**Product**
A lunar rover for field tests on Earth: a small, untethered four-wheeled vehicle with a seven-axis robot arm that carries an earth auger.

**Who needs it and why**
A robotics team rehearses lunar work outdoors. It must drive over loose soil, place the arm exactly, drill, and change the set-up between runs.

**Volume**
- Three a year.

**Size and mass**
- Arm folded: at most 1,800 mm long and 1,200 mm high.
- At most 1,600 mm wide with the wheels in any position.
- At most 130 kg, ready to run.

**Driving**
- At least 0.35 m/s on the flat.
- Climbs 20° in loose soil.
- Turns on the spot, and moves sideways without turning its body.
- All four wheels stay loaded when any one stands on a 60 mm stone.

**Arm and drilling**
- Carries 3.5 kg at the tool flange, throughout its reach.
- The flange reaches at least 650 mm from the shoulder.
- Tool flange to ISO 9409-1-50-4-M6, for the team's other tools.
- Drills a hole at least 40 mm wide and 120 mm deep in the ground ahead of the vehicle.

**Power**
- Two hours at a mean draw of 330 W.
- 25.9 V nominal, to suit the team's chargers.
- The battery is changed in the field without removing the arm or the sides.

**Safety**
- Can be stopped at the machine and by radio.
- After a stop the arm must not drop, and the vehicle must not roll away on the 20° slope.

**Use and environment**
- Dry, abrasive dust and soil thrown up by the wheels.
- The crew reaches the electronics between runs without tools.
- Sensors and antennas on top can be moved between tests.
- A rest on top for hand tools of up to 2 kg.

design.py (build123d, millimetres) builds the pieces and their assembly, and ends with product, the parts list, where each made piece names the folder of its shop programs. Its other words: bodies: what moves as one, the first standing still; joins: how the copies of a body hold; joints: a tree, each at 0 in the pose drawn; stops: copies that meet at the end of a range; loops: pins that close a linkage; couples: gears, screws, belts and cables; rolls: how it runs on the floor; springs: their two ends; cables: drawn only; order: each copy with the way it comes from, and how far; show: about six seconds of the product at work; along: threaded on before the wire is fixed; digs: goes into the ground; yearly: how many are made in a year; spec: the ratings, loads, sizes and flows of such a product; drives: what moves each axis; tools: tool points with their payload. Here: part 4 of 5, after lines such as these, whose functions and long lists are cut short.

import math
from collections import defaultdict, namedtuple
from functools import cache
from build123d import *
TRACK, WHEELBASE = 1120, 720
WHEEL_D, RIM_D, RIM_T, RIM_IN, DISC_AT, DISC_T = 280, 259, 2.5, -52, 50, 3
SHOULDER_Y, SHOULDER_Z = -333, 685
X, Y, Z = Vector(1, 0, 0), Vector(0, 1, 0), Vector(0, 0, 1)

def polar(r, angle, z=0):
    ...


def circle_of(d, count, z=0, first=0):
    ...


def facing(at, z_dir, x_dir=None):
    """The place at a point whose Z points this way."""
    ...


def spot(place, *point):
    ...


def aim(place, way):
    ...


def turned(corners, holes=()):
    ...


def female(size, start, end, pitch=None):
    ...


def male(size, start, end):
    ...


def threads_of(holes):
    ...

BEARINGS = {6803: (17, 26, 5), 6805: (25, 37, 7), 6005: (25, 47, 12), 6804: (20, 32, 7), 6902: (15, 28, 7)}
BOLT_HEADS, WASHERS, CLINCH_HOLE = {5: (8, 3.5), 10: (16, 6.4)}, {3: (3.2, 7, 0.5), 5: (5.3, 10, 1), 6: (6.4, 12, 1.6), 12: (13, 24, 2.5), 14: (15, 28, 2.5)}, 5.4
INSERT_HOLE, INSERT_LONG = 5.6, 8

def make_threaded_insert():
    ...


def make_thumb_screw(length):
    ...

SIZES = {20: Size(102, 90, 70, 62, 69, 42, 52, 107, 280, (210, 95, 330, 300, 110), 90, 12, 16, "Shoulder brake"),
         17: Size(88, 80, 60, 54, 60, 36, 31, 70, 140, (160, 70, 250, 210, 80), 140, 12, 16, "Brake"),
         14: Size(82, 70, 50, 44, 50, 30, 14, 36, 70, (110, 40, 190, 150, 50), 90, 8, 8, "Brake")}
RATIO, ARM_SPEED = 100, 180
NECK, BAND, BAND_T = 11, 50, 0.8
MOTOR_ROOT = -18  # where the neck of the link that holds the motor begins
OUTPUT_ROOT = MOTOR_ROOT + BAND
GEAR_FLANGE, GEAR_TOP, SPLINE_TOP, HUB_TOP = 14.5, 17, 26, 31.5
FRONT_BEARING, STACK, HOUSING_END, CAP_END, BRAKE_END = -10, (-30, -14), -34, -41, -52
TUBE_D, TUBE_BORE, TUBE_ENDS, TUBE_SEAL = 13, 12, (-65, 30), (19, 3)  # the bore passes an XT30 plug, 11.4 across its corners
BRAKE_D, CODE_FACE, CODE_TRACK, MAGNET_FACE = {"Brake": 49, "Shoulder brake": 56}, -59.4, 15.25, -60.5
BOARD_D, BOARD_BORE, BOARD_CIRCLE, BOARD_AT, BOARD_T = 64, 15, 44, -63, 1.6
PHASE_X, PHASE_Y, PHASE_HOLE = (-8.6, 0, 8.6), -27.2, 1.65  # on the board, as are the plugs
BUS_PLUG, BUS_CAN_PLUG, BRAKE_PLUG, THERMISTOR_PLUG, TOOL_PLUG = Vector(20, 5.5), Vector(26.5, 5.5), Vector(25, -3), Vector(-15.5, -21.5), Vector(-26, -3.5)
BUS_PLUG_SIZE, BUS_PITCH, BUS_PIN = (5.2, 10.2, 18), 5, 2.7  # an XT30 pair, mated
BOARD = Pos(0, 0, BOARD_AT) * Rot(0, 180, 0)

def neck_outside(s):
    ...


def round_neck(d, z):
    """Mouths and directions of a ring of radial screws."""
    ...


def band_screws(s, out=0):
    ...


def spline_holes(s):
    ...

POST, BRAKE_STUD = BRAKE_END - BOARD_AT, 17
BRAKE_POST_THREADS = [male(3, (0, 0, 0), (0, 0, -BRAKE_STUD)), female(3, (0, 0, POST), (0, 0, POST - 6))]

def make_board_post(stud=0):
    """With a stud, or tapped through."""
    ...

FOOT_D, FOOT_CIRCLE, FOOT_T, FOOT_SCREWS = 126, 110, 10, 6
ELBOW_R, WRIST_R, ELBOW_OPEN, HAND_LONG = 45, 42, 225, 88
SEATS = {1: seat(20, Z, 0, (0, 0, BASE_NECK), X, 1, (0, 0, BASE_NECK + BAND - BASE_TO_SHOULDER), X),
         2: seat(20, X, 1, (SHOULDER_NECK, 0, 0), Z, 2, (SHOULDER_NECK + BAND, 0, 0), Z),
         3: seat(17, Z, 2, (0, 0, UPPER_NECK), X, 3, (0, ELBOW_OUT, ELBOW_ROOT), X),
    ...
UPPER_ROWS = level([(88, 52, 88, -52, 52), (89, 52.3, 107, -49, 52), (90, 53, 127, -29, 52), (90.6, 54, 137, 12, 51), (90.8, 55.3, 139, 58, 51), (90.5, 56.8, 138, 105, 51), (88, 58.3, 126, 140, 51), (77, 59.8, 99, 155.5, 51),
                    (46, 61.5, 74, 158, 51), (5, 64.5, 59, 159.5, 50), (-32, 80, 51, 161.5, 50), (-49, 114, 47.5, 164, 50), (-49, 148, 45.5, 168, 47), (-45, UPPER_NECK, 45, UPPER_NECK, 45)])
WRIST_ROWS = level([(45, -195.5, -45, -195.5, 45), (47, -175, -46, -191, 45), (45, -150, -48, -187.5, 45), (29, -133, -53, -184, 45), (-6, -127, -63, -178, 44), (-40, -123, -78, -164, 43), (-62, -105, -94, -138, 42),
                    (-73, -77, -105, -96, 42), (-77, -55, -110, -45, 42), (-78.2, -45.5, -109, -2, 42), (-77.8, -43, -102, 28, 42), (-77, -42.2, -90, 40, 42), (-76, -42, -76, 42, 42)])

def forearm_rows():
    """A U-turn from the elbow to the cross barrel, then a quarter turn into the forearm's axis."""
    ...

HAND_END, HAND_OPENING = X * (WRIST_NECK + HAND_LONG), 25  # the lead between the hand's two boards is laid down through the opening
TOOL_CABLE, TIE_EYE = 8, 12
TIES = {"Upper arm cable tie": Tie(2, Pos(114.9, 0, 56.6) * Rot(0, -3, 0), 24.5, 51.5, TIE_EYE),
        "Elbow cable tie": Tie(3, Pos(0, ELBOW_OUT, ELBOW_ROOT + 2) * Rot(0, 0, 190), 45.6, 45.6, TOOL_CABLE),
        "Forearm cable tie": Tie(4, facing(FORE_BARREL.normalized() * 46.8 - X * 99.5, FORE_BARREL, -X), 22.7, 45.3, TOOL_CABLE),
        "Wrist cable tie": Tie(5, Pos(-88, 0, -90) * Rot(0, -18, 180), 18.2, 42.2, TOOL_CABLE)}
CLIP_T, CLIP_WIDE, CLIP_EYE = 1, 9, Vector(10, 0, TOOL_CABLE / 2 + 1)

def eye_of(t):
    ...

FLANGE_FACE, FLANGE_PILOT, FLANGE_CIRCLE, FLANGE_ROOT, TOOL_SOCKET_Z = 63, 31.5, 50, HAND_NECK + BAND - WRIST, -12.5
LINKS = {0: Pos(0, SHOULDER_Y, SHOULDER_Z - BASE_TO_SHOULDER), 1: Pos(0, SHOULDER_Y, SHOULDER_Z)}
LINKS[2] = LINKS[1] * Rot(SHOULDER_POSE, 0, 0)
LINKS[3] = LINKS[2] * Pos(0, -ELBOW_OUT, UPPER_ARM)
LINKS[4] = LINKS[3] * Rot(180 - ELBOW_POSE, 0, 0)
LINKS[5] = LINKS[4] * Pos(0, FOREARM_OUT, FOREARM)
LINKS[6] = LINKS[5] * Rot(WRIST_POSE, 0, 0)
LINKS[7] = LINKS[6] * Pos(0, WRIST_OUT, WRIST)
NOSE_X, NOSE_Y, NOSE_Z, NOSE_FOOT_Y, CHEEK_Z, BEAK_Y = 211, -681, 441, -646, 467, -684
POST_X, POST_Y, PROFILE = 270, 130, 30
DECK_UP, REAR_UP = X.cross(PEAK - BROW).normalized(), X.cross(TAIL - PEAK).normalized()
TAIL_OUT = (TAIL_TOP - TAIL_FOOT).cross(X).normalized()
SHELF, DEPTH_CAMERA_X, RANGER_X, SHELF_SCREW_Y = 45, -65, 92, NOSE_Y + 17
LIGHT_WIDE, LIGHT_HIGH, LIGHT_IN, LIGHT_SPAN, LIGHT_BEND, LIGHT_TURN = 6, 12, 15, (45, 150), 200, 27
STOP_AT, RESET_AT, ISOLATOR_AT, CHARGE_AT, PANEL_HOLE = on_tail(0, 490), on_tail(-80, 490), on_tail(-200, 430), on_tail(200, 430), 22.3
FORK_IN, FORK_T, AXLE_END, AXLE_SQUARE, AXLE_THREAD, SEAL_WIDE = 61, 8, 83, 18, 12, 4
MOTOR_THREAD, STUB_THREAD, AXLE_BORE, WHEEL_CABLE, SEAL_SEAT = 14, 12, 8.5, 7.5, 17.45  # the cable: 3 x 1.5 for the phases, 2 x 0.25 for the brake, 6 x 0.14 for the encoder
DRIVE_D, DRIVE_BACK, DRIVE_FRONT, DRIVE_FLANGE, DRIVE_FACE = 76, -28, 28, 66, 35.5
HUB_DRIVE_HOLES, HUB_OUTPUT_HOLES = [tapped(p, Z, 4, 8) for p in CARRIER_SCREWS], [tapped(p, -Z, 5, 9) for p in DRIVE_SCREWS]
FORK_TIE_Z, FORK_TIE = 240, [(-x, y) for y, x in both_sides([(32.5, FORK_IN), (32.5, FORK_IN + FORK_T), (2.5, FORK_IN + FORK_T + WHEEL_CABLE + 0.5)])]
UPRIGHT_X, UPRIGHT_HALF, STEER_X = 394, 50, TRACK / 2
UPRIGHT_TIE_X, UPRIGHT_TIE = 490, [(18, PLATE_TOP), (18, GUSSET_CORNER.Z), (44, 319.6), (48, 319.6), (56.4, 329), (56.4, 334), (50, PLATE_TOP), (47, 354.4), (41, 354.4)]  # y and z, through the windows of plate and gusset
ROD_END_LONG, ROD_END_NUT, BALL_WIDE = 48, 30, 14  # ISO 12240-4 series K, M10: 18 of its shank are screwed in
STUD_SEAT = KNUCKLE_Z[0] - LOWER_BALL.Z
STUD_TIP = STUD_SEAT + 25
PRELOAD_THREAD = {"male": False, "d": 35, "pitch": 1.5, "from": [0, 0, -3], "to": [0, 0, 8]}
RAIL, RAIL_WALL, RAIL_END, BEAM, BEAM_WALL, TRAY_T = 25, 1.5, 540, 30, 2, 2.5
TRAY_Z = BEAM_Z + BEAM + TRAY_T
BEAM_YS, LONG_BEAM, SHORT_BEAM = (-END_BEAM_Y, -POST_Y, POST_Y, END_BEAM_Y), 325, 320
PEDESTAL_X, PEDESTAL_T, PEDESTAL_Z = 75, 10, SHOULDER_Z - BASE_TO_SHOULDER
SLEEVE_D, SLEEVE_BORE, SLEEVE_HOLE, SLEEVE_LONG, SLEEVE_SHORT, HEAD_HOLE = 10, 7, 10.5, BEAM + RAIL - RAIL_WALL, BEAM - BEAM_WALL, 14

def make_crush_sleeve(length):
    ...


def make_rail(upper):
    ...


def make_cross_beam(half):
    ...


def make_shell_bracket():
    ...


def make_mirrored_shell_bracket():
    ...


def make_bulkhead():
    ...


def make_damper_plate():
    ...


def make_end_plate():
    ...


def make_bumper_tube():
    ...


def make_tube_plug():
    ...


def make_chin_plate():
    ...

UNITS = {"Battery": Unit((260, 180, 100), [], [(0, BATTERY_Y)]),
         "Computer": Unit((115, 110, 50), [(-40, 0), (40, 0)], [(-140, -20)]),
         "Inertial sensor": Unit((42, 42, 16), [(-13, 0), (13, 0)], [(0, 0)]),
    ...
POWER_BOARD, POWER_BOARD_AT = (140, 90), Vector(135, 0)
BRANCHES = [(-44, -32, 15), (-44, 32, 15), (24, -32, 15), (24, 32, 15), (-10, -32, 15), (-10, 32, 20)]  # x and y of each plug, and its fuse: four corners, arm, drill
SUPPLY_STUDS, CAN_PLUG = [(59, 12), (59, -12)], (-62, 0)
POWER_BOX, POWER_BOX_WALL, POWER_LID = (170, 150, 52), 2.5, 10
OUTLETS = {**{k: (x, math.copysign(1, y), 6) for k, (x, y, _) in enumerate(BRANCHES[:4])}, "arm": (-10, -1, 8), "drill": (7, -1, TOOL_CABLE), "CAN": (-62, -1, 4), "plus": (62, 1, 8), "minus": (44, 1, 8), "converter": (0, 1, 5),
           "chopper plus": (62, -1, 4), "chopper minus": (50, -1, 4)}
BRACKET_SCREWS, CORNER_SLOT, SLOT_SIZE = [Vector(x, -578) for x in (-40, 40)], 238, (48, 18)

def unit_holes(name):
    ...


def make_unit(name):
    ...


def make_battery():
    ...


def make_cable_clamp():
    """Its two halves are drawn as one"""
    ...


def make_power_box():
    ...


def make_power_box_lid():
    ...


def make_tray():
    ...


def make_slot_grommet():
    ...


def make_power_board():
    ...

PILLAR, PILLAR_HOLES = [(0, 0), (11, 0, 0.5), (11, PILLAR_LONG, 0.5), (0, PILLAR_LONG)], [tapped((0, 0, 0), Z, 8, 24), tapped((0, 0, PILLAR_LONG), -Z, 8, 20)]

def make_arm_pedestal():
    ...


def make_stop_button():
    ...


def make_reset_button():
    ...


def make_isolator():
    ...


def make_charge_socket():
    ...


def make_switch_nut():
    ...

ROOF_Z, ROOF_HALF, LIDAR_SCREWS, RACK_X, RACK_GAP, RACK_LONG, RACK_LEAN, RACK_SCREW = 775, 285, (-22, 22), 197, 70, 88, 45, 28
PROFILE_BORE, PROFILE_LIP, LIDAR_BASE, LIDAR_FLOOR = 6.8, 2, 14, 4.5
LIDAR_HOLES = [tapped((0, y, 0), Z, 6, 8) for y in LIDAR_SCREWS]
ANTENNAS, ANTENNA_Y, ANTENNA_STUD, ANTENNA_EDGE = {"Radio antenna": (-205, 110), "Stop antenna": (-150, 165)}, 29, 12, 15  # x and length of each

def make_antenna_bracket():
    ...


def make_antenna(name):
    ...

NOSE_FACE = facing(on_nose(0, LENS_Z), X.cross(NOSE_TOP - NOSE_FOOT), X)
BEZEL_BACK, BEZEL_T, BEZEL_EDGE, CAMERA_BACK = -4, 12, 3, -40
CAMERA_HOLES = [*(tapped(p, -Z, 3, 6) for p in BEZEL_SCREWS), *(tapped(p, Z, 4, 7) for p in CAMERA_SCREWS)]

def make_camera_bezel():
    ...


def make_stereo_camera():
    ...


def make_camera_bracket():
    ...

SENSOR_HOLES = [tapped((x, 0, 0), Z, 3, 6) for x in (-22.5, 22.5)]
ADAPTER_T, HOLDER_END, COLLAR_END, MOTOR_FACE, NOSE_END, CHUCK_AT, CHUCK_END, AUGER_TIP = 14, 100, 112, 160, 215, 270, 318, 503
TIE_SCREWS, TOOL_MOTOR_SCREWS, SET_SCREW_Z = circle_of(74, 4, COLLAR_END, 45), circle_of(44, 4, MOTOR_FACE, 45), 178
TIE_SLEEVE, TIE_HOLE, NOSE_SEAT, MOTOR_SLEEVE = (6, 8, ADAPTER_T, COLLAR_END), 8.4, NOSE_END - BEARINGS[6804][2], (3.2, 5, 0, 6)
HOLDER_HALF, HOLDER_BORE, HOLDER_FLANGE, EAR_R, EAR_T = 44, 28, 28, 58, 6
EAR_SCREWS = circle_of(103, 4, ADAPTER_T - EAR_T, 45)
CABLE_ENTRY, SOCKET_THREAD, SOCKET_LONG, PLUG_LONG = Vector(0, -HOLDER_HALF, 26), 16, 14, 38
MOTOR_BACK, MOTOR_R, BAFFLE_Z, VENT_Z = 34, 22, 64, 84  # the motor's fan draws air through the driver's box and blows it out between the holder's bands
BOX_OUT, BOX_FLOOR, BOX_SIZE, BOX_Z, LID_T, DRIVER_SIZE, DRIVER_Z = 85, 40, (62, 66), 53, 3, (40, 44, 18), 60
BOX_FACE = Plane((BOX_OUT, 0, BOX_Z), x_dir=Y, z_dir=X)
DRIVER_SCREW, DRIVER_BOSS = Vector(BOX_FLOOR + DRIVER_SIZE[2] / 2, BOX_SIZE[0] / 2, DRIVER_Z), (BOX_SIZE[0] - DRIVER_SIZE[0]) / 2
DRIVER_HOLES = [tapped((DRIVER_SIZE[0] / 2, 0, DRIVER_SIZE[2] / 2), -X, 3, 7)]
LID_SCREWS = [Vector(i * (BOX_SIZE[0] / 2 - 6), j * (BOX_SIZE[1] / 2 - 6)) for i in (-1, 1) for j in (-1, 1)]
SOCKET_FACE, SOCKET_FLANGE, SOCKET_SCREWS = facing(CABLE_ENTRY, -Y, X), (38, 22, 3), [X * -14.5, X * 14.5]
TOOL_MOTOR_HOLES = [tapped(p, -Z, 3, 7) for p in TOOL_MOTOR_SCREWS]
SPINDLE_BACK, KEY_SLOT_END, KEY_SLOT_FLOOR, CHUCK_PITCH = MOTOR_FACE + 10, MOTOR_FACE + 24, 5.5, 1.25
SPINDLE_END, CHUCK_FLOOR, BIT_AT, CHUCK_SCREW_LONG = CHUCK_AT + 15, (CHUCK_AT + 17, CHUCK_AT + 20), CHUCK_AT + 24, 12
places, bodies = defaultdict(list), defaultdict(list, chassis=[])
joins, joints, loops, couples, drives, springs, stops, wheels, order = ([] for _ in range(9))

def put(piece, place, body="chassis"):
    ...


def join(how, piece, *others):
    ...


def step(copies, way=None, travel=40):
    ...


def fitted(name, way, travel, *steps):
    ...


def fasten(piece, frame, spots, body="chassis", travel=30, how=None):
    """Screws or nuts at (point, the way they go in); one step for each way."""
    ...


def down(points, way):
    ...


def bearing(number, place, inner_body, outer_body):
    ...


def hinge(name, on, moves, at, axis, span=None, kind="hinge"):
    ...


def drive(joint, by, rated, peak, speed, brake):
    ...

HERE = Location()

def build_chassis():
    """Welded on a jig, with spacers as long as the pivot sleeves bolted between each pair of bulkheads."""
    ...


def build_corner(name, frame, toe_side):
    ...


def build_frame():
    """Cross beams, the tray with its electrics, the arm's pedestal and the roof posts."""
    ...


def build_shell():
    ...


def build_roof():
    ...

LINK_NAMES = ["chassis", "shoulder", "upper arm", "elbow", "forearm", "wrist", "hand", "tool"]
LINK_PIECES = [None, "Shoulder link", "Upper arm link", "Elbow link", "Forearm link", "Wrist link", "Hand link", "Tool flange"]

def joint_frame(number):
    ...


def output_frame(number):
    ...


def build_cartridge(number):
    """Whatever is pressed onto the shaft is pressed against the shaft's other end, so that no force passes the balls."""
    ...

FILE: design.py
def build_joint(number):
    """The cartridge goes into the link before it; then the next link goes onto the cartridge; then the band over both rings of screws."""
    j, frame = SEATS[number], joint_frame(number)
    s, forward = SIZES[j.size], j.output_link == number
    way, fixed, free = aim(frame, Z if forward else -Z), LINK_NAMES[j.motor_link], aim(frame, Y)
    rings = [fasten("Countersunk screw M3x8", place, round_neck(neck_outside(s), z), LINK_NAMES[link], 10)
             for link, place, z in ((j.motor_link, frame, MOTOR_ROOT + NECK / 2), (j.output_link, output_frame(number), OUTPUT_ROOT - NECK / 2))]
    far, near = (put(f"Joint band {j.size}", frame * Rot(0, 0, a), fixed) for a in (180, 0))
    behind = {**step(far, free, 55), "turn": {"at": list(frame.position), "axis": list(way), "angle": 180}} if number % 2 == 0 else step(far, -free, 55)
    screws, clip = band_screws(s, BAND_T), []
    if number == max(SEATS):
        at, inward = screws.pop(0)
        clip = [step(put("Cable clip", frame * facing(at, -inward, -X), fixed), free, 20), *fasten("Button screw M3x8", frame, [(at - inward * 2 * CLIP_T, inward)], fixed, 12)]
    return ([*fitted(f"joint {number}", way, 90 if forward else 20, build_cartridge(number)), *rings[not forward]],
            step(put(LINK_PIECES[number], LINKS[number], LINK_NAMES[number]), way, 20 if forward else 90),
            [*rings[forward], behind, step(near, free, 55), *fasten("Button screw M3x6", frame, screws, fixed, 10), *clip])


def build_arm():
    """The arm is built on the bench, on its base, and lowered through the deck's window. The hand takes the last cartridge before it goes onto the wrist.
    The foot's screws are driven from above; joint 1 is turned to uncover those under the shoulder."""
    *inner, wrist, hand = (build_joint(number) for number in SEATS)
    cap = put("Hand cap", LINKS[6] * facing(HAND_END, X), "hand")
    join("press", "Hand link-1", cap)
    steps = [step(put("Arm base", LINKS[0])), *(s for cartridge, link, rest in inner for s in (*cartridge, link, *rest)),
             *wrist[0], *fitted("hand", X, 90, step(wrist[1]["put"]), hand[0]), *wrist[2], step(cap, X), hand[1], *hand[2]]
    feet = [[put("Cap screw M5x20", LINKS[0] * Pos(p)) for p in circle_of(FOOT_CIRCLE, FOOT_SCREWS, FOOT_T) if p.X * side > 0] for side in (-1, 1)]
    return [*fitted("arm", Z, 260, steps), *({"put": screws, "path": [[0, 0, 30], [side * 170, 0, 0], [0, 0, 600]]} for side, screws in zip((-1, 1), feet))]

def build_ties():
    ties = [put(piece, LINKS[t.link] * t.place, LINK_NAMES[t.link]) for piece, t in TIES.items()]
    joins.extend([tie, LINK_PIECES[t.link] + "-1", "tie"] for tie, t in zip(ties, TIES.values()))
    for k, (name, (frame, toe_side)) in enumerate(CORNERS.items(), 1):
        ties += [put("Fork cable tie", frame * Pos(STEER_X, 0, FORK_TIE_Z), name + " fork"), put("Upright cable tie", frame * facing(X * UPRIGHT_TIE_X, X * toe_side, Y * toe_side), name + " upright")]
        joins.extend([[ties[-2], f"Fork leg-{2 * k}", "tie"], [ties[-1], f"Upright-{k}", "tie"]])
    return [{"put": ties, "in_place": "tied"}]


def build_tool():
    """The motor's leads go first, through the holder's window, and are drawn out of the open box as the motor slides in. They are plugged into the driver's top; then the lid goes on."""
    frame, up, box = LINKS[7], aim(LINKS[7], Z), LINKS[7] * BOX_FACE.location
    adapter, holder, housing, motor = (put(piece, frame, "tool") for piece in ("Tool adapter", "Tool holder", "Drill housing", "Drill motor"))
    shaft, spindle, chuck, auger = (put(piece, frame, "auger") for piece in ("Drill motor shaft", "Drill spindle", "Chuck", "Auger bit"))
    nose, pin, driver = bearing(6804, frame * Pos(0, 0, NOSE_SEAT), "auger", "tool"), put("Flange pin", frame * Pos(0, FLANGE_CIRCLE / 2, -6), "tool"), put("Drill driver", box * Pos(0, DRIVER_Z - BOX_Z, BOX_FLOOR - BOX_OUT), "tool")
    screws = {put("Cap screw M4x30", frame * facing(p, -Z), "tool"): aim(frame, X * 5 * p.X) for p in EAR_SCREWS}
    nuts = {put("Lock nut M4", frame * Pos(p.X, p.Y, HOLDER_FLANGE), "tool"): aim(frame, Y * p.Y) for p in EAR_SCREWS}
    join("press", "Tool flange-1", pin)
    join("press", spindle, nose[0])
    join("glue", housing, nose[1])  # epoxy fills the printed seat, while the spindle holds the bearing in line
    join("glue", holder, driver)  # on foam tape, which is not drawn
    join("clamp", chuck, auger)  # by its three jaws, which are drawn in one with its body
    hinge("auger", "tool", "auger", frame.position, up)
    drive("auger", [motor, shaft], 5, 12, 1800, False)
    return [step(put("Tool socket", frame * facing((WRIST_R, 0, TOOL_SOCKET_Z), X), "tool"), X, 15), step(pin, up, 15), step(adapter, up, 15), *fasten("Cap screw M6x16", frame, down(circle_of(FLANGE_CIRCLE, 4, ADAPTER_T - 6.5, 45), -Z), "tool"),
            *fitted("tool holder", up, 20, step(holder), step(put("Drill socket", frame * SOCKET_FACE, "tool"), aim(frame, -Y), 20),
                    fasten("Tapping screw", frame * SOCKET_FACE, down([p + Z * SOCKET_FLANGE[2] for p in SOCKET_SCREWS], -Z), "tool", 15), step(driver, X, 60), fasten("Button screw M3x16", frame, [(DRIVER_SCREW, -Y)], "tool", 20)),
            *({"put": [screw], "path": [list(up * -32), list(aside)]} for screw, aside in screws.items()), *({"put": [nut], "path": [list(up * 12), list(aside)]} for nut, aside in nuts.items()),
            *fitted("drill", up, 80, step(housing), step([motor, shaft], -up, 100),
                    *(fasten(piece, frame * Pos(0, 0, z), down(TOOL_MOTOR_SCREWS, -Z), "tool", 70) for piece, z in (("Motor sleeve", 0), ("Washer M3", MOTOR_SLEEVE[3]), ("Cap screw M3x12", MOTOR_SLEEVE[3] + WASHERS[3][2]))),
                    fitted("drill spindle", up, 55, step(spindle), step(nose, -up, 50)), fasten("Set screw M4x5", frame, [(Vector(0, 10.99, SET_SCREW_Z), -Y)], "auger", 35), step(chuck, up, 25),
                    fasten("Chuck screw", frame, [(Z * CHUCK_FLOOR[1], -Z)], "auger", 45)),
            step([put("Tie sleeve", frame * Pos(p.X, p.Y, 0), "tool") for p in TIE_SCREWS], up, 150), *fasten("Washer M5", frame, down(TIE_SCREWS, -Z), "tool", 90),
            *fasten("Cap screw M5x110", frame, down([p + Z * WASHERS[5][2] for p in TIE_SCREWS], -Z), "tool", 160),
            step(put("Tool box lid", box, "tool"), X), *fasten("Tapping screw", box, down([p + Z * LID_T for p in LID_SCREWS], -Z), "tool", 15), step(auger, up, 35), *fasten("Drill plug", frame, [(CABLE_ENTRY, Y)], "tool", 15)]


CORNERS = {"front left": (Pos(0, -WHEELBASE / 2, 0), 1), "front right": (Pos(0, -WHEELBASE / 2, 0) * Rot(0, 0, 180), -1),
           "rear left": (Pos(0, WHEELBASE / 2, 0), -1), "rear right": (Pos(0, WHEELBASE / 2, 0) * Rot(0, 0, 180), 1)}
order += build_chassis() + [s for name, corner in CORNERS.items() for s in build_corner(name, *corner)] + build_frame() + build_shell() + build_roof() + build_arm()
order += [{"put": [put(piece, HERE)], "path": [list(DECK_UP * 4), list(X.cross(DECK_UP) * 260)]} for piece in ("Pane tape", "Deck pane")]
join("glue", "Pane tape-1", "Deck frame-1", "Deck pane-1")
order += build_tool() + build_ties()


# ---------------------------------------------------------------- cables
cables = []


def run(body, frame, *points):
    """Points of a cable's way on one body; (point, direction) where it must go straight."""
    return [(body, spot(frame, Vector(p[0])), aim(frame, p[1])) if len(p) == 2 else (body, spot(frame, Vector(p)), None) for p in (tuple(p) for p in points)]


def cable(d, *runs, finish="black rubber"):
    way = [point for part in runs for point in part]
    steps = [(b[1] - a[1]).normalized() for a, b in zip(way, way[1:])]
    cables.append({"d": d, "finish": finish, "through": [[body, list(at), list((along or before + after).normalized())] for (body, at, along), before, after in zip(way, steps[:1] + steps, steps + steps[-1:])]})


def port(name, way, across=0, high=0.5, copy=0):
    """The socket in a side of a unit on the tray, and the way out of it."""
    unit = UNITS[name]
    reach = abs(way.X) * unit.size[0] / 2 + abs(way.Y) * unit.size[1] / 2
    return Vector(*unit.places[copy], TRAY_Z + unit.size[2] * high) + way * reach + Z.cross(way) * across, way


def terminal(x, y):
    return POWER_BOARD_AT + Vector(x, y, TRAY_Z + POST + BOARD_T + 6), Z


def outlet(name, way=1):
    """Where a cable passes the wall of the power box: going out, or with -1 going in."""
    x, side, _ = OUTLETS[name]
    return POWER_BOARD_AT + Vector(x, side * POWER_BOX[1] / 2, TRAY_Z + POWER_BOX[2]), Y * side * way


def lead(d, start, end, *between, finish="black rubber"):
    """From socket to socket, through outlets and over points (x, y, height above the tray)."""
    (a, out), (b, back) = start, end
    cable(d, run("chassis", HERE, (a, out), *(p if len(p) == 2 else Vector(p) + Z * TRAY_Z for p in between), (b, -back)), finish=finish)


def coil(radius, start, end, z, rise=0):
    """Points and directions of a loose turn about Z, a quarter turn apart."""
    turn = int(math.copysign(90, end - start))
    return [(polar(radius, a, z + rise * k), polar(1, a + turn)) for k, a in enumerate(range(start, end + turn, turn))]


def backward(way):
    return [(body, at, along and -along) for body, at, along in reversed(way)]


def wire_corner(name, frame, toe_side):
    copy = UNITS["Dual motor driver"].places.index((math.copysign(185, aim(frame, X).X), math.copysign(195, frame.position.Y)))
    back, upright, fork = -Y * math.copysign(1, frame.position.Y), name + " upright", name + " fork"
    side, leg = aim(frame, Y).dot(back), -FORK_IN - FORK_T - 4
    for d, across in ((6, 10), (WHEEL_CABLE, -10)):
        at, _ = port("Dual motor driver", Z, high=1, copy=copy)
        slot = Vector(at.X + across, math.copysign(CORNER_SLOT, at.Y), TRAY_Z)
        u = abs(slot.X) - 185
        way = [run("chassis", HERE, (at + X * across + back * 11, Z), (at + X * across - back * 16 + Z * 27, -back), (slot + Z * 28, -Z), (slot - Z * 8, -Z)),
               run(name + " upper wishbone", frame, (240 + u, side * 80, 268 + u * 0.2), (310, side * (60 + u * 0.5), 262 + u * 0.5))]
        if d == 6:
            cable(d, *way, run(upright, frame, (385, side * 64, 300), (430, side * 60, 346), ((UPRIGHT_TIE_X, side * 44, 351.2), X), ((510, side * 22, 362), Z * 0.3 - Y * side), ((STEER_X - 43.5, 0, 388), Z), ((STEER_X - 28, 0, 410), X * 3 + Z)))
        else:
            cable(d, *way, run(upright, frame, (385, side * 72, 285), (445, side * 58, 324), ((UPRIGHT_TIE_X, side * 52.2, 332), X), (535, side * 68, 326)),
                  run(fork, frame * Pos(STEER_X, 0, WHEEL_D / 2), (30, side * 56, 178), (52, 0, 180), (15, side * -52, 177), (-38, side * -37, 171), (-70, side * -14, 157), ((leg, 0, 112), -Z), ((leg, 0, 95), -Z), ((-AXLE_END - 34, 0, 26), -Z), ((-AXLE_END - 8, 0, 0), X), ((DRIVE_BACK + 8, 0, 0), X)))
    x, y = UNITS["Dual motor driver"].places[copy]
    lead(6, terminal(*BRANCHES[copy][:2]), port("Dual motor driver", X * -math.copysign(1, x), copy=copy), outlet(copy), *((u, math.copysign(v, y), z) for u, v, z in DRIVE_WAYS[x > 0]))


def wire_motor(number):
    """The stator's leads pass the cap's notch and the rim of the brake."""
    s, fixed, frame = SIZES[SEATS[number].size], LINK_NAMES[SEATS[number].motor_link], joint_frame(number)
    winding, rim = s.stator / 2 - 3.5, BRAKE_D[s.brake] / 2 + 1.7
    for d, x, pad in [*((2, -0.3 * x - 1, Vector(x, PHASE_Y)) for x in PHASE_X), (1.4, 4, THERMISTOR_PLUG)]:
        start, notch = Vector(x, -winding, STACK[0] - 3.5), Vector(x, -max(rim, winding), CAP_END)
        cable(d, run(fixed, frame, (start, (notch - start + Y * (notch.Y - start.Y)).normalized()), (notch, -Z), *[(notch - Z * 5, -Z)] * (d < 2), (spot(BOARD, pad), -Z)))
    plug = spot(BOARD, BRAKE_PLUG)
    cable(1.4, run(fixed, frame, ((plug.X + 2, plug.Y, BRAKE_END), -Z), (plug, -Z)))


def bus_socket(side, core):
    """The way out of a joint's board for plus (core 1), minus (-1), and CAN with the stop lines (0). The bus comes in on side 1, but at joint 6 on side -1."""
    if core:
        return [(spot(BOARD, side * BUS_PLUG.X, BUS_PLUG.Y + core * BUS_PITCH / 2, BOARD_T + BUS_PLUG_SIZE[2]), -Z)]
    return [(spot(BOARD, side * BUS_CAN_PLUG.X, BUS_CAN_PLUG.Y, BOARD_T + z), -Z) for z in (0, 14)]


def into_tube(number, socket, y=0):
    """From a socket on the board, in a half circle into the hollow shaft."""
    start = socket[-1][0]
    end = Vector(0, y, start.Z)
    return run(LINK_NAMES[SEATS[number].motor_link], joint_frame(number), *socket, ((start + end) / 2 - Z * (end - start).length / 2, (end - start).normalized()), (end, Z), ((0, y, TUBE_ENDS[0]), Z))


def through_joint(number, core):
    """Over the hub lies a loop of 100 mm. It takes the joint's twist, and lets the lead be plugged before the next cartridge goes into its neck."""
    aside, level_ = core * BUS_PITCH / 2, HUB_TOP + 12
    loop = [(p + X * 16 * (number == 3), way) for p, way in coil(19, 45, 315, level_ + aside, 0.5)]  # in the elbow it lies beside the scoop
    return into_tube(number, bus_socket(-1, core), aside) + run(LINK_NAMES[SEATS[number].output_link], output_frame(number) * Rot(0, 0, LOOP_WAYS[number] - 45), ((-aside, 0, HUB_TOP), Z), ((8 - aside, 0, level_ + aside), X), *loop)


def out_of_joint(number, core, *more):
    return run(LINK_NAMES[SEATS[number].motor_link], joint_frame(number), *bus_socket(1, core), *more)


def middles(rows):
    return [(a + b) / 2 for a, b, *_ in rows]


def wire_arm():
    inside = {1: [(-26, 10, -66), (-37, -3, -38)], 2: [*middles(UPPER_ROWS[3:8]), (30, 2, 88), (-8, 5, 88)], 3: [(30, 32, -40), (52, 22, -22)],
              4: [*middles(forearm_rows()[3:10]), (-42, 72, 50), (-24, 60, 24)], 5: middles(WRIST_ROWS[4:9]), 6: [(36, 30, -22), (22, 46, -36), (8, 54, -48)]}
    for core, finish in ((1, RED), (-1, "black rubber"), (0, "yellow rubber")):
        ways = {link: run(LINK_NAMES[link], LINKS[link] * Pos(0, core * BUS_PITCH / 2, 0), *points) for link, points in inside.items()}
        into = lambda number: backward(out_of_joint(number, core))
        cable(BUS_CORE, run("chassis", Pos(0, core * BUS_PITCH / 2, 0), port("Arm controller", X, 32), ((-20, SHOULDER_Y, PEDESTAL_Z - 15), Z)), into(1), finish=finish)
        for number in (1, 2, 3, 4):
            cable(BUS_CORE, through_joint(number, core), ways[number], into(number + 1), finish=finish)
        cable(BUS_CORE, through_joint(5, core), ways[5], backward(through_joint(6, core)), finish=finish)
        cable(BUS_CORE, out_of_joint(6, core, *coil(31, 120, -60, BOARD_AT - 28 - core * BUS_CORE)), ways[6], into(7), finish=finish)
    for number in SEATS:
        wire_motor(number)
    cable(3, into_tube(7, [(spot(BOARD, TOOL_PLUG + Z * (BOARD_T + z)), -Z) for z in (0, 10)]), run("tool", output_frame(7), ((0, 0, HUB_TOP - 1), Z)), run("tool", LINKS[7], ((11, 0, TOOL_SOCKET_Z), X), ((TOOL_SOCKET_X, 0, TOOL_SOCKET_Z), X)))


def wire_drill():
    """The outer cable is clamped on the tray, at elbow, forearm, wrist and hand, and in its plug, so that no slack can run down to the tool.
    Up to the elbow it is 1670 long, of which a full turn of joint 1 takes 380 and one of joint 3 takes 310. Joints 4 to 7 have 215, 530, 280 and 475, for their whole ranges.
    The last loop would need 580 to touch the chuck. The drill stands while joint 6 folds it back more than 120 degrees, toward the forearm's loop."""
    upper, elbow, forearm, wrist = (run(LINK_NAMES[t.link], LINKS[t.link] * t.place, (eye_of(t), Z)) for t in TIES.values())
    hand = [("hand", spot(places["Cable clip"][0], CLIP_EYE), aim(LINKS[6], Z))]
    cable(TOOL_CABLE, run("chassis", HERE, terminal(*BRANCHES[5][:2]), (135, -5, TRAY_Z + 50), outlet("drill"), (122, -190, TRAY_Z + 40), (port("Cable clamp", Y)[0], -Y), port("Cable clamp", -Y)),
          run("chassis", Pos(165, -345, TRAY_Z), *coil(55, 180, 720, 25, 26)),
          run("chassis", HERE, (182, -296, 530), ((136, -368, 625), Z), (150, -358, 662), (185, -355, 690), (235, -360, 688), (262, -390, 635), (245, -430, 607), (190, -425, 609), (158, -398, 640)),
          run("upper arm", LINKS[2], (144, -8, -12)), upper, run("upper arm", LINKS[2], (143, -4, 125), (102, 17, 162), (41, 47, 169), (-31, 44, 166)), elbow,
          run("elbow", LINKS[3], (-64, 44, -41), (-126, 47, -32), (-148, 33, -14), (-150, 6, -4)), forearm,
          run("forearm", LINKS[4], (-139, 93, 52), (-125, 155, -7), (-100, 188, 8), (-82, 186, 71), (-66, 128, 130)), run("wrist", LINKS[5], (-106, -18, -182)), wrist,
          run("wrist", LINKS[5], (-141, -29, -13)), run("hand", LINKS[6], (-139, -14, 18), (-131, 3, 23), (-78, 58, -3)), hand,
          run("tool", LINKS[7], (-62, -27, -7), (-117, -49, 29), (-136, -68, 63), (-132, -127, 82), (-86, -180, 41), (-15, -151, 22), (CABLE_ENTRY - Y * PLUG_LONG, Y)))
    z, end, plugs = CABLE_ENTRY.Z, DRIVER_Z - DRIVER_SIZE[1] / 2, BOX_FLOOR + 11
    window, top, turn, socket_z = BOX_FLOOR - 1, BOX_FLOOR + DRIVER_SIZE[2], BOX_OUT - 15, DRIVER_Z + 13
    for core, finish in ((1, RED), (-1, "black rubber"), (0, "yellow rubber")):
        y = -12 - 3 * core
        cable(2.7, run("tool", LINKS[7], (CABLE_ENTRY + Vector(3 * core, SOCKET_LONG), Y), ((18, y, z), X), ((window, y, z), X), ((plugs, y, end), Z)), finish=finish)
    for y in (-4.5, -1.5, 1.5, 4.5):  # three phases of 2.5 mm2, and the lead of the Hall sensors and the thermistor; 130 long, so that they reach the box before the motor goes in
        cable(2.5, run("tool", LINKS[7], ((14, y, MOTOR_BACK), -Z), *(((x, y, z), X) for x in (23, window, turn)), *(((turn + 11, y, high), Z) for high in (z + 11, socket_z - 11)),
                       *(((x, y, socket_z), -X) for x in (turn, top))))


BUS_CORE, TOOL_SOCKET_X, RED = 2.2, WRIST_R - 8, "red rubber"  # the bus is loose cores in PTFE: two of 1.5 mm2, and five thin ones, twisted, for CAN and the stop lines
LOOP_WAYS = {1: 180, 2: 0, 3: -60, 4: 0, 5: 90, 6: 180}  # where each link leads on from its joint's hub
DRIVE_WAYS = [[(62, 108, 45), (-10, 155, 25), (-70, 188, 14)], [(118, 135, 28), (102, 172, 16)]]
for name, corner in CORNERS.items():
    wire_corner(name, *corner)
wire_arm()
wire_drill()
ISOLATOR, STOP = ([(p - TAIL_OUT * deep + X * x, -TAIL_OUT) for x in (-5, 5)] for p, deep in ((ISOLATOR_AT, 50), (STOP_AT, 42)))
RELAY = [(port("Safety relay", Z, high=1)[0] + X * x, Z) for x in range(-20, 41, 15)]
lead(6, (CHARGE_AT - TAIL_OUT * 30, -TAIL_OUT), port("Battery", Y, -90, 0.85), (195, 600, 125), (105, 470, 90))
lead(8, port("Battery", Y, 40), port("Main fuse", X), (-50, 458, 35), finish=RED)
lead(8, port("Main fuse", -X), ISOLATOR[0], (-200, 500, 25), (-205, 600, 105), finish=RED)
lead(8, ISOLATOR[1], port("Contactor", -Y, -15), (-175, 590, 115), (-60, 515, 70), (70, 518, 35), finish=RED)
lead(8, port("Contactor", -Y, 12), port("Contactor", -Y, -12, copy=1), (160, 537, 30), finish=RED)
lead(8, port("Contactor", -Y, 15, copy=1), terminal(*SUPPLY_STUDS[0]), (215, 480, 45), (205, 300, 75), (200, 190, 75), outlet("plus", -1), finish=RED)
lead(8, port("Battery", X, -40), terminal(*SUPPLY_STUDS[1]), (175, 250, 72), (180, 180, 75), outlet("minus", -1), (184, 20, 50))
for side in (1, -1):
    lead(3, port("Contactor", -Y, -side * 14, 0.85, 1), port("Precharge module", Y, 10 * side - 20), finish=RED)
lead(5, port("Contactor", -Y, -15, 0.85), port("Converter fuse", X), (92, 540, 34), finish=RED)
lead(5, port("Converter fuse", -X), port("Converter", -X), (-30, 545, 20), (-150, 440, 50), (-215, 300, 65), (-215, 130, 35), finish=RED)
lead(5, terminal(*SUPPLY_STUDS[1]), port("Converter", X), (165, 10, 42), outlet("converter"), (95, 102, 66), (0, 88, 30))
lead(4, port("Converter", -Y), port("Computer", Y, 0, 0.25))
lead(4, port("Converter", Y), port("Safety relay", -Y, -20), (-130, 150, 45), (-165, 330, 12), (-178, 470, 45))
lead(5, port("Safety relay", X, 0, 0.3), port("Stop receiver", -X))
lead(4, RELAY[0], (RESET_AT - TAIL_OUT * 42, -TAIL_OUT), (-120, 620, 140))
lead(4, RELAY[1], STOP[0], (-70, 620, 150))
lead(4, RELAY[2], STOP[1], (-55, 620, 140))
lead(4, RELAY[3], port("Precharge module", Z, high=1), (-50, 570, 100), (120, 500, 75))
lead(4, RELAY[4], port("Contactor", Z, high=1), (-45, 598, 85), (85, 592, 95))
lead(4, port("Precharge module", Y, 25), port("Contactor", Z, high=1, copy=1), (145, 530, 65), (180, 570, 90))
lead(4, port("Safety relay", -X), port("Dual motor driver", Y, -38, 0.3, 1), (-215, 560, 12), (-215, 440, 8), (-172, 395, 6), (-172, 290, 6), (-160, 250, 12))
lead(4, port("Dual motor driver", -Y, 30, 0.3, 1), port("Dual motor driver", -Y, -30, 0.3, 3), (-115, 122, 6), (0, 114, 6), (115, 122, 6))
for side, front in ((-1, 0), (1, 2)):
    lead(4, port("Dual motor driver", -Y, 38 * side, 0.3, front + 1), port("Dual motor driver", Y, -38 * side, 0.3, front), (228 * side, 80, 6), (228 * side, -80, 6))
lead(4, port("Dual motor driver", -Y, -38, 0.5), port("Arm controller", Y, 58, 0.2))
lead(4, port("Safety relay", -Y, 30), port("Computer", Y, -48, 0.8), (-100, 520, 55), (-140, 420, 80), (-140, 240, 75), (-98, 120, 55))
for stud, name, x, finish in zip(SUPPLY_STUDS, ("chopper plus", "chopper minus"), (236, 230), (RED, "black rubber")):
    lead(4, terminal(*stud), port("Brake chopper", Y, 200 - x), *[(206, -12, 48)] * (finish == RED), outlet(name), (x - 8, -190, 48), (x, -300, 14), (x, -375, 14), finish=finish)
lead(8, terminal(*BRANCHES[4][:2]), port("Arm controller", Y, -30), outlet("arm"), (100, -160, 58), (-20, -180, 45), (-110, -205, 45))
lead(4, terminal(*CAN_PLUG), port("Computer", X, -40), (73, -30, 50), outlet("CAN"), (45, -98, 58), (-30, -70, 30))
lead(4, port("Computer", X, 10, 0.2), port("Inertial sensor", -X))
lead(5, port("Computer", -Y, -30), port("Arm controller", Y, 48), (-205, -160, 50))
lead(5, port("Computer", -X, -30), port("Radio", -Y, 12), (-236, 50, 25), (-240, 150, 25), (-238, 235, 18), (-200, 278, 11))
DOWN_POST = [[(Vector(x - 35, POST_Y + ANTENNA_Y, ROOF_Z - 45 - 10 * k), -X), *((Vector(8 * k - POST_X - 4, POST_Y + 21, TRAY_Z + z), -Z) for z in (365, 110))] for k, (x, _) in enumerate(ANTENNAS.values())]
for (x, _), way, socket, more in zip(ANTENNAS.values(), DOWN_POST, (port("Radio", -Y, -14), port("Stop receiver", -Y, -25)), ([(-255, 235, 45)], [(-240, 300, 40), (-185, 515, 12), (-55, 530, 12)])):
    lead(3, (Vector(x, POST_Y + ANTENNA_Y, ROOF_Z + TRAY_T - ANTENNA_STUD), -Z), socket, *way, *more)
lead(5, port("Computer", -Y, 35), (spot(NOSE_FACE, 66, 10, CAMERA_BACK), aim(NOSE_FACE, -Z)), (-95, -170, 24), (0, -300, 20), (45, -480, 10))
for x, across in ((DEPTH_CAMERA_X, 0), (RANGER_X, 47)):
    lead(4, port("Computer", -Y, across, 0.8), (Vector(x, SHELF_SCREW_Y + 12.5, NOSE_Z + 10), Y), (-110 + across * 0.3, -200, 75), (x * 0.3 - 10, -430, 50), (x * 0.4, -560, 75))
for place, side in zip(places["Light strip"], (1, -1)):
    lead(3, port("Converter", X, 12 * side), (spot(place, LIGHT_SPAN[1] - 10, LIGHT_WIDE / 2, 0), aim(place, Y)), (-50, 50, 70), (110 * side - 20, -110, 95), (245 * side, -260, 90), (260 * side, -500, 110))
lead(5, port("Computer", Y, 45, 0.8), (Vector(-38, POST_Y, ROOF_Z + LIDAR_BASE + 8), -X), (-235, 95, 90), (-POST_X, POST_Y - 21, 280), (-POST_X, POST_Y - 21, 400), (-235, POST_Y - 21, 450), (-100, POST_Y - 5, 468))


# ---------------------------------------------------------------- pieces
STEEL, SHEET, BAR, EXTRUDED, CAST, NYLON = "mild steel S235", "aluminium 5052-H32", "aluminium 6061-T6", "aluminium 6063-T6", "aluminium A356", "PA12"
BLACK, WHITE, BRIGHT, STAINLESS, DARK, PLASTIC, CHARCOAL = "black paint", "white paint", "aluminium", "stainless steel", "#1e1e20 anodised", "black plastic", "#26262a plastic"
RUBBER = "black rubber"
HUB_DRIVE = "hub actuator 24 V 150 W: brushless motor, encoder, 0.6 N m brake, strain wave gearbox 100:1"
STEERING_MOTOR = "servo gearmotor 24 V 60 W: brushless, planetary gearbox 156:1, absolute encoder"
DRILL_MOTOR = "brushless motor 24 V 200 W, self-ventilated, with Hall encoder and thermistor, planetary gearbox 19:1"
BRAKE, SHOULDER_BRAKE = "spring-applied brake 24 V 4 W 0.8 N m", "spring-applied brake 24 V 7 W 1.3 N m"  # 81 and 131 N m at the joint
DAMPER = "oil damper 260 mm with bump and rebound stops and PTFE-lined eyes"
BALL_JOINT, ROD_END = "press-in ball joint 32 mm with M10 stud and boot", "rod end M10, male, PTFE lined"
PANEL_THREAD = {"male": True, "d": 22, "pitch": 1, "from": [0, 0, 0], "to": [0, 0, -16]}
SCREWS = {"Cap screw": "ISO4762", "Bolt": "ISO4017", "Button screw": "ISO7380", "Countersunk screw": "ISO10642", "Lock nut": "ISO10511", "Jam nut": "ISO4035", "Axle nut": "ISO4032", "Washer": "ISO7089"}


def made(material, finish):
    return {"material": material, "finish": finish}


def standard(name):
    return {"bought": name}


def bought(name, grams, finish, material, threads=()):
    return {"bought": name, "grams": grams, "finish": finish, "material": material, **({"threads": threads} if threads else {})}


def unit(piece, name, grams, finish):
    return bought(name, grams, finish, "plastic" if "plastic" in finish else "aluminium", threads_of(unit_holes(piece)))


def ball_bearing(number):
    """Those that work near the soil have contact seals on both sides, and the clearance that their pressed ring takes up."""
    grams, size = {6805: 22, 6005: 80, 6804: 18, 6902: 16}.get(number), " x ".join(map(str, BEARINGS[number]))
    return bought(f"ball bearing {number}-2RS C3, {size}, sealed", grams / 2, "steel", "bearing steel") if grams else standard(f"BEARING {number}")


def motor_name(size):
    return f"frameless brushless motor {SIZES[size].stator} mm 24 V {SIZES[size].watts} W"


def gear_name(size):
    return f"strain wave gear size {size}, {RATIO}:1, hollow, with crossed roller bearing"


def copies(piece, shape):
    return [place * shape for place in places[piece]]


pieces = {
    # Chassis
    "Upper rail": made(STEEL, BLACK),
    "Lower rail": made(STEEL, BLACK),
    "Bulkhead": made(STEEL, BLACK),
    "Damper plate": made(STEEL, BLACK),
    "End plate": made(STEEL, BLACK),
    "Bumper tube": made(STEEL, BLACK),
    "Tube plug": bought("ribbed tube plug 28 x 1.5", 4, PLASTIC, "PE"),
    "Crush sleeve": made(EXTRUDED, BRIGHT),
    "Short crush sleeve": made(EXTRUDED, BRIGHT),
    "Chin plate": made(SHEET, BRIGHT),
    "Long cross beam": made(EXTRUDED, BRIGHT),
    "Short cross beam": made(EXTRUDED, BRIGHT),
    "Shell bracket": made(SHEET, BRIGHT),
    "Mirrored shell bracket": made(SHEET, BRIGHT),
    "Tray": made(SHEET, BRIGHT),
    "Slot grommet": bought("oval grommet 48 x 18 EPDM", 3, RUBBER, "rubber EPDM"),
    "Pedestal pillar": made(BAR, BRIGHT),
    "Arm pedestal": made(BAR, BRIGHT),
    # Electrics
    "Battery": unit("Battery", "lithium-ion pack 25.9 V 30 Ah 80 A with protection board and thermistor", 5200, "blue plastic"),
    "Computer": unit("Computer", "fanless computer 12 V 30 W with CAN, USB and Ethernet", 750, DARK),
    "Inertial sensor": unit("Inertial sensor", "inertial sensor, 9 axes, USB 5 V 0.5 W", 35, "orange plastic"),
    "Arm controller": unit("Arm controller", "arm control box 24 V DC, output limited to 15 A, with two stop inputs that cut its enable and brake lines", 1700, BRIGHT),
    "Dual motor driver": unit("Dual motor driver", "dual brushless servo driver 24 V 2 x 15 A, CAN, with encoder inputs, two-channel safe torque off (STO) and safe brake output", 190, DARK),
    "Contactor": unit("Contactor", "DC contactor 100 A, coil 12 V 3 W, with mirror contact", 320, PLASTIC),
    "Precharge module": unit("Precharge module", "precharge module 24 V: resistor 2 ohm 50 W, relay and timer, coil 12 V", 90, BRIGHT),
    "Brake chopper": unit("Brake chopper", "brake chopper for a 24 V rail, set to 31 V, with fuse 15 A and resistor 2.7 ohm 100 W", 280, BRIGHT),
    "Safety relay": unit("Safety relay", "two-channel safety relay 12 V 2 W with four safety contacts, signal contact, feedback loop and monitored reset", 170, "yellow plastic"),
    "Cable clamp": unit("Cable clamp", "cable clamp block for 8 mm, with brass inserts", 18, PLASTIC),
    "Main fuse": unit("Main fuse", "bolt-down fuse 60 A 32 V in its holder", 60, PLASTIC),
    "Converter fuse": unit("Converter fuse", "blade fuse 7.5 A 32 V in its holder", 20, PLASTIC),
    "Converter": unit("Converter", "DC-DC converter 24 V to 12 V 8 A and 5 V 3 A, fused", 180, BRIGHT),
    "Radio": unit("Radio", "radio modem 5 GHz 12 V 5 W with antenna socket", 90, PLASTIC),
    "Stop receiver": unit("Stop receiver", "radio stop receiver 12 V 1 W with two safety contacts and antenna socket", 130, "yellow plastic"),
    "Radio antenna": bought("dipole antenna 5 GHz with M10 stud and coaxial lead", 45, PLASTIC, "plastic", [male(10, Vector(), Z * -ANTENNA_STUD)]),
    "Stop antenna": bought("dipole antenna 920 MHz with M10 stud and coaxial lead", 55, PLASTIC, "plastic", [male(10, Vector(), Z * -ANTENNA_STUD)]),
    "Antenna bracket": made(SHEET, BRIGHT),
    "Power board": made("FR4", "green"),
    "Power box": made(NYLON, CHARCOAL),
    "Power box lid": made(NYLON, CHARCOAL),
    "Threaded insert M4": bought("heat-set insert M4 x 8", 0.8, "brass", "brass", [female(4, Vector(), Z * -INSERT_LONG)]),
    "Thumb screw M4x16": bought("knurled thumb screw M4 x 16, head 12", 9, STAINLESS, "stainless steel", [male(4, Vector(), Z * -16)]),
    "Board post": bought("hexagon spacer M3 x 11, tapped through", 1.5, "brass", "brass", [female(3, (0, 0, 0), (0, 0, POST))]),
    "Emergency stop button": bought("emergency stop button 22 mm, two break contacts 24 V 3 A", 55, "red plastic", "plastic", [PANEL_THREAD]),
    "Reset button": bought("push button 22 mm, one make contact 24 V 3 A", 30, "blue plastic", "plastic", [PANEL_THREAD]),
    "Battery isolator switch": bought("battery isolator switch 22 mm, 32 V 100 A", 110, "red plastic", "plastic", [PANEL_THREAD]),
    "Charging socket": bought("charging socket 22 mm, two poles 30 V 10 A, with cap", 25, PLASTIC, "plastic", [PANEL_THREAD]),
    "Switch nut": bought("panel nut M22 x 1", 3, PLASTIC, "plastic", [{**PANEL_THREAD, "male": False, "to": [0, 0, 6]}]),
    "Stereo camera": bought("stereo camera, USB 5 V 3 W", 380, PLASTIC, "plastic", threads_of(CAMERA_HOLES)),
    "Camera bezel": made(BAR, BRIGHT),
    "Camera bracket": made(SHEET, BRIGHT),
    "Depth camera": bought("depth camera 90 x 25 x 25, USB 5 V 2 W", 72, BRIGHT, "aluminium", threads_of(SENSOR_HOLES)),
    "Range sensor": bought("time-of-flight range sensor, USB 5 V 2 W", 80, PLASTIC, "plastic", threads_of(SENSOR_HOLES)),
    "Sensor frame": made(SHEET, BRIGHT),
    "Light strip": bought("silicone LED strip 6 x 12 x 200, 12 V 2 W", 18, "#e8e6e0 plastic", "silicone"),
    "Lidar": bought("lidar 360 degrees 12 V 6 W, Ethernet", 260, PLASTIC, "plastic", threads_of(LIDAR_HOLES)),
    "Lidar base": made(BAR, BRIGHT),
    # Shell and roof
    "Left flank": made(SHEET, BRIGHT),
    "Right flank": made(SHEET, BRIGHT),
    "Wheel arch flare": made(SHEET, BRIGHT),
    "Nose panel": made(SHEET, BRIGHT),
    "Tail panel": made(SHEET, BRIGHT),
    "Deck frame": made(SHEET, BRIGHT),
    "Deck pane": made("acrylic", "#2b2c24 clear"),
    "Pane tape": bought("reclosable mushroom tape 12 x 1.7, self-adhesive on foam", 14, RUBBER, "foam"),
    "Rear deck": made(SHEET, BRIGHT),
    "Deck rib": made(EXTRUDED, BRIGHT),
    "Battery hatch": made(SHEET, BRIGHT),
    "Deck cover": made(SHEET, BRIGHT),
    "Thumb screw M4x8": bought("knurled thumb screw M4 x 8, head 12", 8, STAINLESS, "stainless steel", [male(4, Vector(), Z * -8)]),
    "Roof post": made(EXTRUDED, BRIGHT),
    "Roof rail": made(EXTRUDED, DARK),
    "Rack post": made(EXTRUDED, DARK),
    "Rack bracket": made(SHEET, BRIGHT),
    "Slot nut": bought("T-slot nut M6 for slot 8", 8, "zinc steel", "steel", [female(6, Z * -0.5, Z * -8)]),
    # Suspension
    "Lower wishbone tube": made(STEEL, BLACK),
    "Upper wishbone tube": made(STEEL, BLACK),
    "Wishbone eye": made(STEEL, BLACK),
    "Wishbone tip": made(STEEL, BLACK),
    "Wishbone web": made(STEEL, BLACK),
    "Ball joint cup": made(STEEL, BLACK),
    "Damper tab": made(STEEL, BLACK),
    "Damper link": made(STEEL, BLACK),
    "Pivot bush": made("acetal (POM)", PLASTIC),
    "Pivot sleeve": made("stainless steel 303", STAINLESS),
    "Damper sleeve": made("stainless steel 303", STAINLESS),
    "Ball spacer": made("stainless steel 303", STAINLESS),
    "Knuckle sleeve": made("aluminium 7075-T6", BRIGHT),
    "Toe rod": made(BAR, DARK),
    "Knuckle": made(STEEL, BLACK),
    "Knuckle shelf": made(STEEL, BLACK),
    "Coil spring": made("spring steel", "#b01822 paint"),
    "Preload ring": bought("spring preload ring M35 x 1.5", 30, DARK, "aluminium", [PRELOAD_THREAD]),
    "Damper rod": bought(DAMPER, 190, "chrome", "steel"),
    "Damper body": bought(DAMPER, 340, BLACK, "steel", [{**PRELOAD_THREAD, "male": True, "from": [0, 0, 196], "to": [0, 0, 150]}]),
    "Ball joint": bought(BALL_JOINT, 110, "blackened steel", "steel"),
    "Ball joint stud": bought(BALL_JOINT, 68, "blackened steel", "steel", [male(10, Z * (STUD_SEAT + 6), Z * STUD_TIP)]),
    "Ball joint circlip": {**bought("circlip DIN 471 32 x 1.5", 3.5, "blackened steel", "spring steel"), "flexible": True},
    "Rod end": bought(ROD_END, 55, "zinc steel", "steel", [male(10, X * -20, X * -ROD_END_LONG)]),
    "Rod end ball": bought(ROD_END, 17, "chrome", "steel"),
    # Steering
    "Upright": made(SHEET, BRIGHT),
    "Gusset": made(SHEET, BRIGHT),
    "Steering housing": made(BAR, BRIGHT),
    "Steering spindle": made("aluminium 7075-T6", BRIGHT),
    "Fork leg": made(SHEET, BRIGHT),

    "Foil wrap": {**bought("aluminium foil, three layers, taped", 20, "polished aluminium", "aluminium foil"), "flexible": True},
    "Steering motor": bought(STEERING_MOTOR, 1250, DARK, "steel"),
    "Steering motor shaft": bought(STEERING_MOTOR, 50, "steel", "steel"),
    "Steering stop pin": standard("ISO2338 10x24"),
    "Circlip": {**bought("circlip DIN 471 25 x 1.2", 2, "blackened steel", "spring steel"), "flexible": True},
    "Fork cable tie": {**bought("cable tie 3 x 200", 0.5, PLASTIC, "PA6"), "flexible": True},
    "Upright cable tie": {**bought("cable tie 3 x 150", 0.5, PLASTIC, "PA6"), "flexible": True},
    # Wheels
    "Rim": made(SHEET, BRIGHT),
    "Wheel disc": made(SHEET, BRIGHT),
    "Grouser": made(EXTRUDED, BRIGHT),
    "Rivet": {**standard("RIVET 4x4.5"), "material": "aluminium", "finish": BRIGHT},
    "Wheel hub": made(BAR, DARK),
    "Hub cover": made(BAR, DARK),
    "Motor axle": made("alloy steel 42CrMo4", "zinc steel"),
    "Stub axle": made("alloy steel 42CrMo4", "zinc steel"),
    "Hub drive": bought(HUB_DRIVE, 1050, DARK, "steel", threads_of(HUB_DRIVE_HOLES)),
    "Hub drive output": bought(HUB_DRIVE, 350, "steel", "steel", threads_of(HUB_OUTPUT_HOLES)),
    "Axle washer": standard("ISO7089 M12"),
    "Cable boot": bought("cable boot for an M14 axle nut, EPDM", 3, RUBBER, "rubber EPDM"),
    "Hub seal": bought("shaft seal 25 x 35 x 4 NBR", 5, RUBBER, "rubber NBR"),
    # Arm links
    "Arm base": made(BAR, WHITE),
    "Shoulder link": made(CAST, WHITE),
    "Upper arm link": made(CAST, WHITE),
    "Elbow link": made(CAST, WHITE),
    "Forearm link": made(CAST, WHITE),
    "Wrist link": made(CAST, WHITE),
    "Hand link": made(CAST, WHITE),
    "Hand cap": made("acetal (POM)", "white plastic"),
    "Upper arm cable tie": {**bought("double-loop cable tie 3 x 370", 1, PLASTIC, "PA6"), "flexible": True},
    "Elbow cable tie": {**bought("double-loop cable tie 3 x 370", 1, PLASTIC, "PA6"), "flexible": True},
    "Forearm cable tie": {**bought("double-loop cable tie 3 x 300", 1, PLASTIC, "PA6"), "flexible": True},
    "Wrist cable tie": {**bought("double-loop cable tie 3 x 300", 1, PLASTIC, "PA6"), "flexible": True},
    "Cable clip": bought("P-clip for 8 mm cable, rubber-lined", 2, BRIGHT, "aluminium"),
    "Tool flange": made(BAR, BRIGHT),
    "Tool socket": bought("panel socket M8, 4 pins, 24 V 1.5 A, with screw cap", 8, "nickel", "brass", [male(8, (0, 0, 0), (0, 0, -8))]),
    # Arm joints
    "Rotor shaft": made("steel C45", "blackened steel"),
    "Shaft spacer": made("stainless steel 303", STAINLESS),
    "Wave washer": {**bought("wave washer 21 x 25.6 x 0.25, free height 1.9", 0.3, "blackened steel", "spring steel"), "flexible": True},
    "Cable tube": made("stainless steel 304", STAINLESS),
    "Tube bush": made("acetal (POM)", PLASTIC),
    "Shaft seal": bought("shaft seal 20 x 26 x 3 NBR", 3, RUBBER, "rubber NBR"),
    "Tube seal": bought("shaft seal 13 x 19 x 3 NBR", 1, RUBBER, "rubber NBR"),
    "Brake": bought(BRAKE, 85, "blackened steel", "steel"),
    "Brake disc": bought(BRAKE, 15, "steel", "steel"),
    "Shoulder brake": bought(SHOULDER_BRAKE, 130, "blackened steel", "steel"),
    "Shoulder brake disc": bought(SHOULDER_BRAKE, 15, "steel", "steel"),
    "Brake post": bought("hexagon spacer M3 x 11, male-female, stud 17", 2.5, "brass", "brass", BRAKE_POST_THREADS),
    "Motor encoder ring": bought("reflective optical code wheel 35 mm, 800 lines", 7, BRIGHT, "aluminium"),
    "Output encoder ring": bought("absolute encoder ring magnet 24 mm, 2 poles", 7, "blackened steel", "steel"),
    "Joint driver board": made("FR4", "green"),
    "Bus plug": bought("XT30 plug in its board socket, 15 A, 30 A peak", 2, "yellow plastic", "PA6"),
    # Auger tool
    "Tool adapter": made(BAR, DARK),
    "Tool holder": made(NYLON, CHARCOAL),
    "Tool box lid": made(NYLON, CHARCOAL),
    "Drill housing": made(NYLON, CHARCOAL),
    "Tie sleeve": made(EXTRUDED, BRIGHT),
    "Drill socket": bought("keyed flange socket M16 x 1.5, two poles 25 A and two for CAN", 12, PLASTIC, "PA6", [male(SOCKET_THREAD, Z * 3, Z * 12)]),
    "Drill plug": bought("keyed plug M16 x 1.5 with cable clamp, two poles 25 A and two for CAN", 16, PLASTIC, "PA6", [female(SOCKET_THREAD, Z * 4, Z * 12)]),
    "Motor sleeve": bought("compression limiter 3.2 x 5 x 6", 0.6, STAINLESS, "stainless steel"),
    "Drill spindle": made("steel C45", "blackened steel"),
    "Drill motor": bought(DRILL_MOTOR, 880, "steel", "steel", threads_of(TOOL_MOTOR_HOLES)),
    "Drill motor shaft": bought(DRILL_MOTOR, 20, "steel", "steel"),
    "Drill driver": bought("brushless motor driver 24 V 15 A, 30 A peak, CAN", 55, DARK, "aluminium", threads_of(DRIVER_HOLES)),
    "Chuck": bought("keyless drill chuck 13 mm, M12 x 1.25 mount, bored for a retaining screw", 230, "steel", "steel", [female(12, Z * CHUCK_AT, Z * CHUCK_FLOOR[0], CHUCK_PITCH)]),
    "Chuck screw": bought("chuck retaining screw M5 x 12, left-hand, class 10.9", 3, "blackened steel", "steel", [male(5, Vector(), Z * -CHUCK_SCREW_LONG)]),
    "Auger bit": bought("earth auger bit 50 x 210, shank 8", 140, "blackened steel", "steel"),
    "Flange pin": standard("ISO2338 6x12"),
    "Set screw M4x5": standard("ISO4026 M4x5"),
    "Tapping screw": standard("TAPPING 2.9x9.5"),
    "Clinch nut M4": standard("CLINCH M4")}
for size, s in SIZES.items():
    pieces.update({
        f"Motor housing {size}": made(BAR, BRIGHT),
        f"Motor cap {size}": made(BAR, BRIGHT),
        f"Output hub {size}": made(BAR, BRIGHT),
        f"Joint band {size}": made("stainless steel 304", STAINLESS) if size == 20 else made(SHEET, WHITE),
        f"Stator {size}": bought(motor_name(size), s.grams[0], "copper", "steel"),
        f"Rotor {size}": bought(motor_name(size), s.grams[1], "nickel", "steel"),
        f"Flexspline {size}": bought(gear_name(size), s.grams[2], "steel", "steel"),
        f"Circular spline {size}": bought(gear_name(size), s.grams[3], "steel", "steel", threads_of(spline_holes(s))),
        f"Wave generator {size}": bought(gear_name(size), s.grams[4], "steel", "steel")})
pieces = {name: piece if "bought" in piece else {"folder": name.lower().replace(" ", "_"), **piece} for name, piece in pieces.items()}
pieces.update({name: standard(f"{standard_} {name.split()[-1]}") for name in places for kind, standard_ in SCREWS.items() if name.startswith(kind + " M")})
pieces.update({name: ball_bearing(int(name.split()[1])) for name in places if name.startswith("Bearing")})
pieces.update({name: {**piece, "finish": STAINLESS} for name, piece in pieces.items() if name.startswith(("Button screw", "Cap screw M4x30"))})

STEERED, ARM = [f"{name} steering" for name in CORNERS], [f"arm {number}" for number in SEATS]
show = [{"move": {"roll": 250, "front left suspension": 7}, "seconds": 0.6},
        {"move": {"roll": 500, "front left suspension": 0}, "seconds": 0.6},
        {"move": dict(zip(ARM, (25, 55, 20, 75, -25, 10, 90))), "seconds": 1},
        {"move": dict(zip(ARM, (0, 85, 0, 73, 0, 17, 0))), "seconds": 0.8},
        {"move": {"arm 2": 109, "arm 4": 82, "arm 6": 3, "auger": 1440}, "seconds": 1.2},
        {"move": {"arm 2": 60, "arm 4": 73, "arm 6": 10, **dict.fromkeys(STEERED, 90)}, "seconds": 1.2},
        {"move": dict.fromkeys(ARM + STEERED, 0), "seconds": 1}]

if __name__ == "__main__":
    assembly = Compound(children=[
        *copies("Upper rail", make_rail(True)),  # Upper rail
        *copies("Lower rail", make_rail(False)),  # Lower rail
        *copies("Bulkhead", make_bulkhead()),  # Bulkhead
        *copies("Damper plate", make_damper_plate()),  # Damper plate
        *copies("End plate", make_end_plate()),  # End plate
        *copies("Bumper tube", make_bumper_tube()),  # Bumper tube
        *copies("Tube plug", make_tube_plug()),  # Tube plug
        *copies("Crush sleeve", make_crush_sleeve(SLEEVE_LONG)),  # Crush sleeve
        *copies("Short crush sleeve", make_crush_sleeve(SLEEVE_SHORT)),  # Short crush sleeve
        *copies("Chin plate", make_chin_plate()),  # Chin plate
        *copies("Long cross beam", make_cross_beam(LONG_BEAM)),  # Long cross beam
        *copies("Short cross beam", make_cross_beam(SHORT_BEAM)),  # Short cross beam
        *copies("Shell bracket", make_shell_bracket()),  # Shell bracket
        *copies("Mirrored shell bracket", make_mirrored_shell_bracket()),  # Mirrored shell bracket
        *copies("Tray", make_tray()),  # Tray
        *copies("Slot grommet", make_slot_grommet()),  # Slot grommet
        *copies("Pedestal pillar", turned(PILLAR, PILLAR_HOLES)),  # Pedestal pillar
        *copies("Arm pedestal", make_arm_pedestal()),  # Arm pedestal
        *copies("Battery", make_battery()),  # Battery
        *copies("Computer", make_unit("Computer")),  # Computer
        *copies("Inertial sensor", make_unit("Inertial sensor")),  # Inertial sensor
        *copies("Arm controller", make_unit("Arm controller")),  # Arm controller
        *copies("Dual motor driver", make_unit("Dual motor driver")),  # Dual motor driver
        *copies("Contactor", make_unit("Contactor")),  # Contactor
        *copies("Precharge module", make_unit("Precharge module")),  # Precharge module
        *copies("Brake chopper", make_unit("Brake chopper")),  # Brake chopper
        *copies("Safety relay", make_unit("Safety relay")),  # Safety relay
        *copies("Cable clamp", make_cable_clamp()),  # Cable clamp
        *copies("Main fuse", make_unit("Main fuse")),  # Main fuse
        *copies("Converter fuse", make_unit("Converter fuse")),  # Converter fuse
        *copies("Converter", make_unit("Converter")),  # Converter
        *copies("Radio", make_unit("Radio")),  # Radio
        *copies("Stop receiver", make_unit("Stop receiver")),  # Stop receiver
        *copies("Radio antenna", make_antenna("Radio antenna")),  # Radio antenna
        *copies("Stop antenna", make_antenna("Stop antenna")),  # Stop antenna
        *copies("Antenna bracket", make_antenna_bracket()),  # Antenna bracket
        *copies("Power board", make_power_board()),  # Power board
        *copies("Power box", make_power_box()),  # Power box
        *copies("Power box lid", make_power_box_lid()),  # Power box lid
        *copies("Threaded insert M4", make_threaded_insert()),  # Threaded insert M4
        *copies("Thumb screw M4x16", make_thumb_screw(16)),  # Thumb screw M4x16
        *copies("Board post", make_board_post()),  # Board post
        *copies("Emergency stop button", make_stop_button()),  # Emergency stop button
        *copies("Reset button", make_reset_button()),  # Reset button
        *copies("Battery isolator switch", make_isolator()),  # Battery isolator switch
        *copies("Charging socket", make_charge_socket()),  # Charging socket
        *copies("Switch nut", make_switch_nut()),  # Switch nut
        *copies("Stereo camera", make_stereo_camera()),  # Stereo camera
        *copies("Camera bezel", make_camera_bezel()),  # Camera bezel
        *copies("Camera bracket", make_camera_bracket()),  # Camera bracket
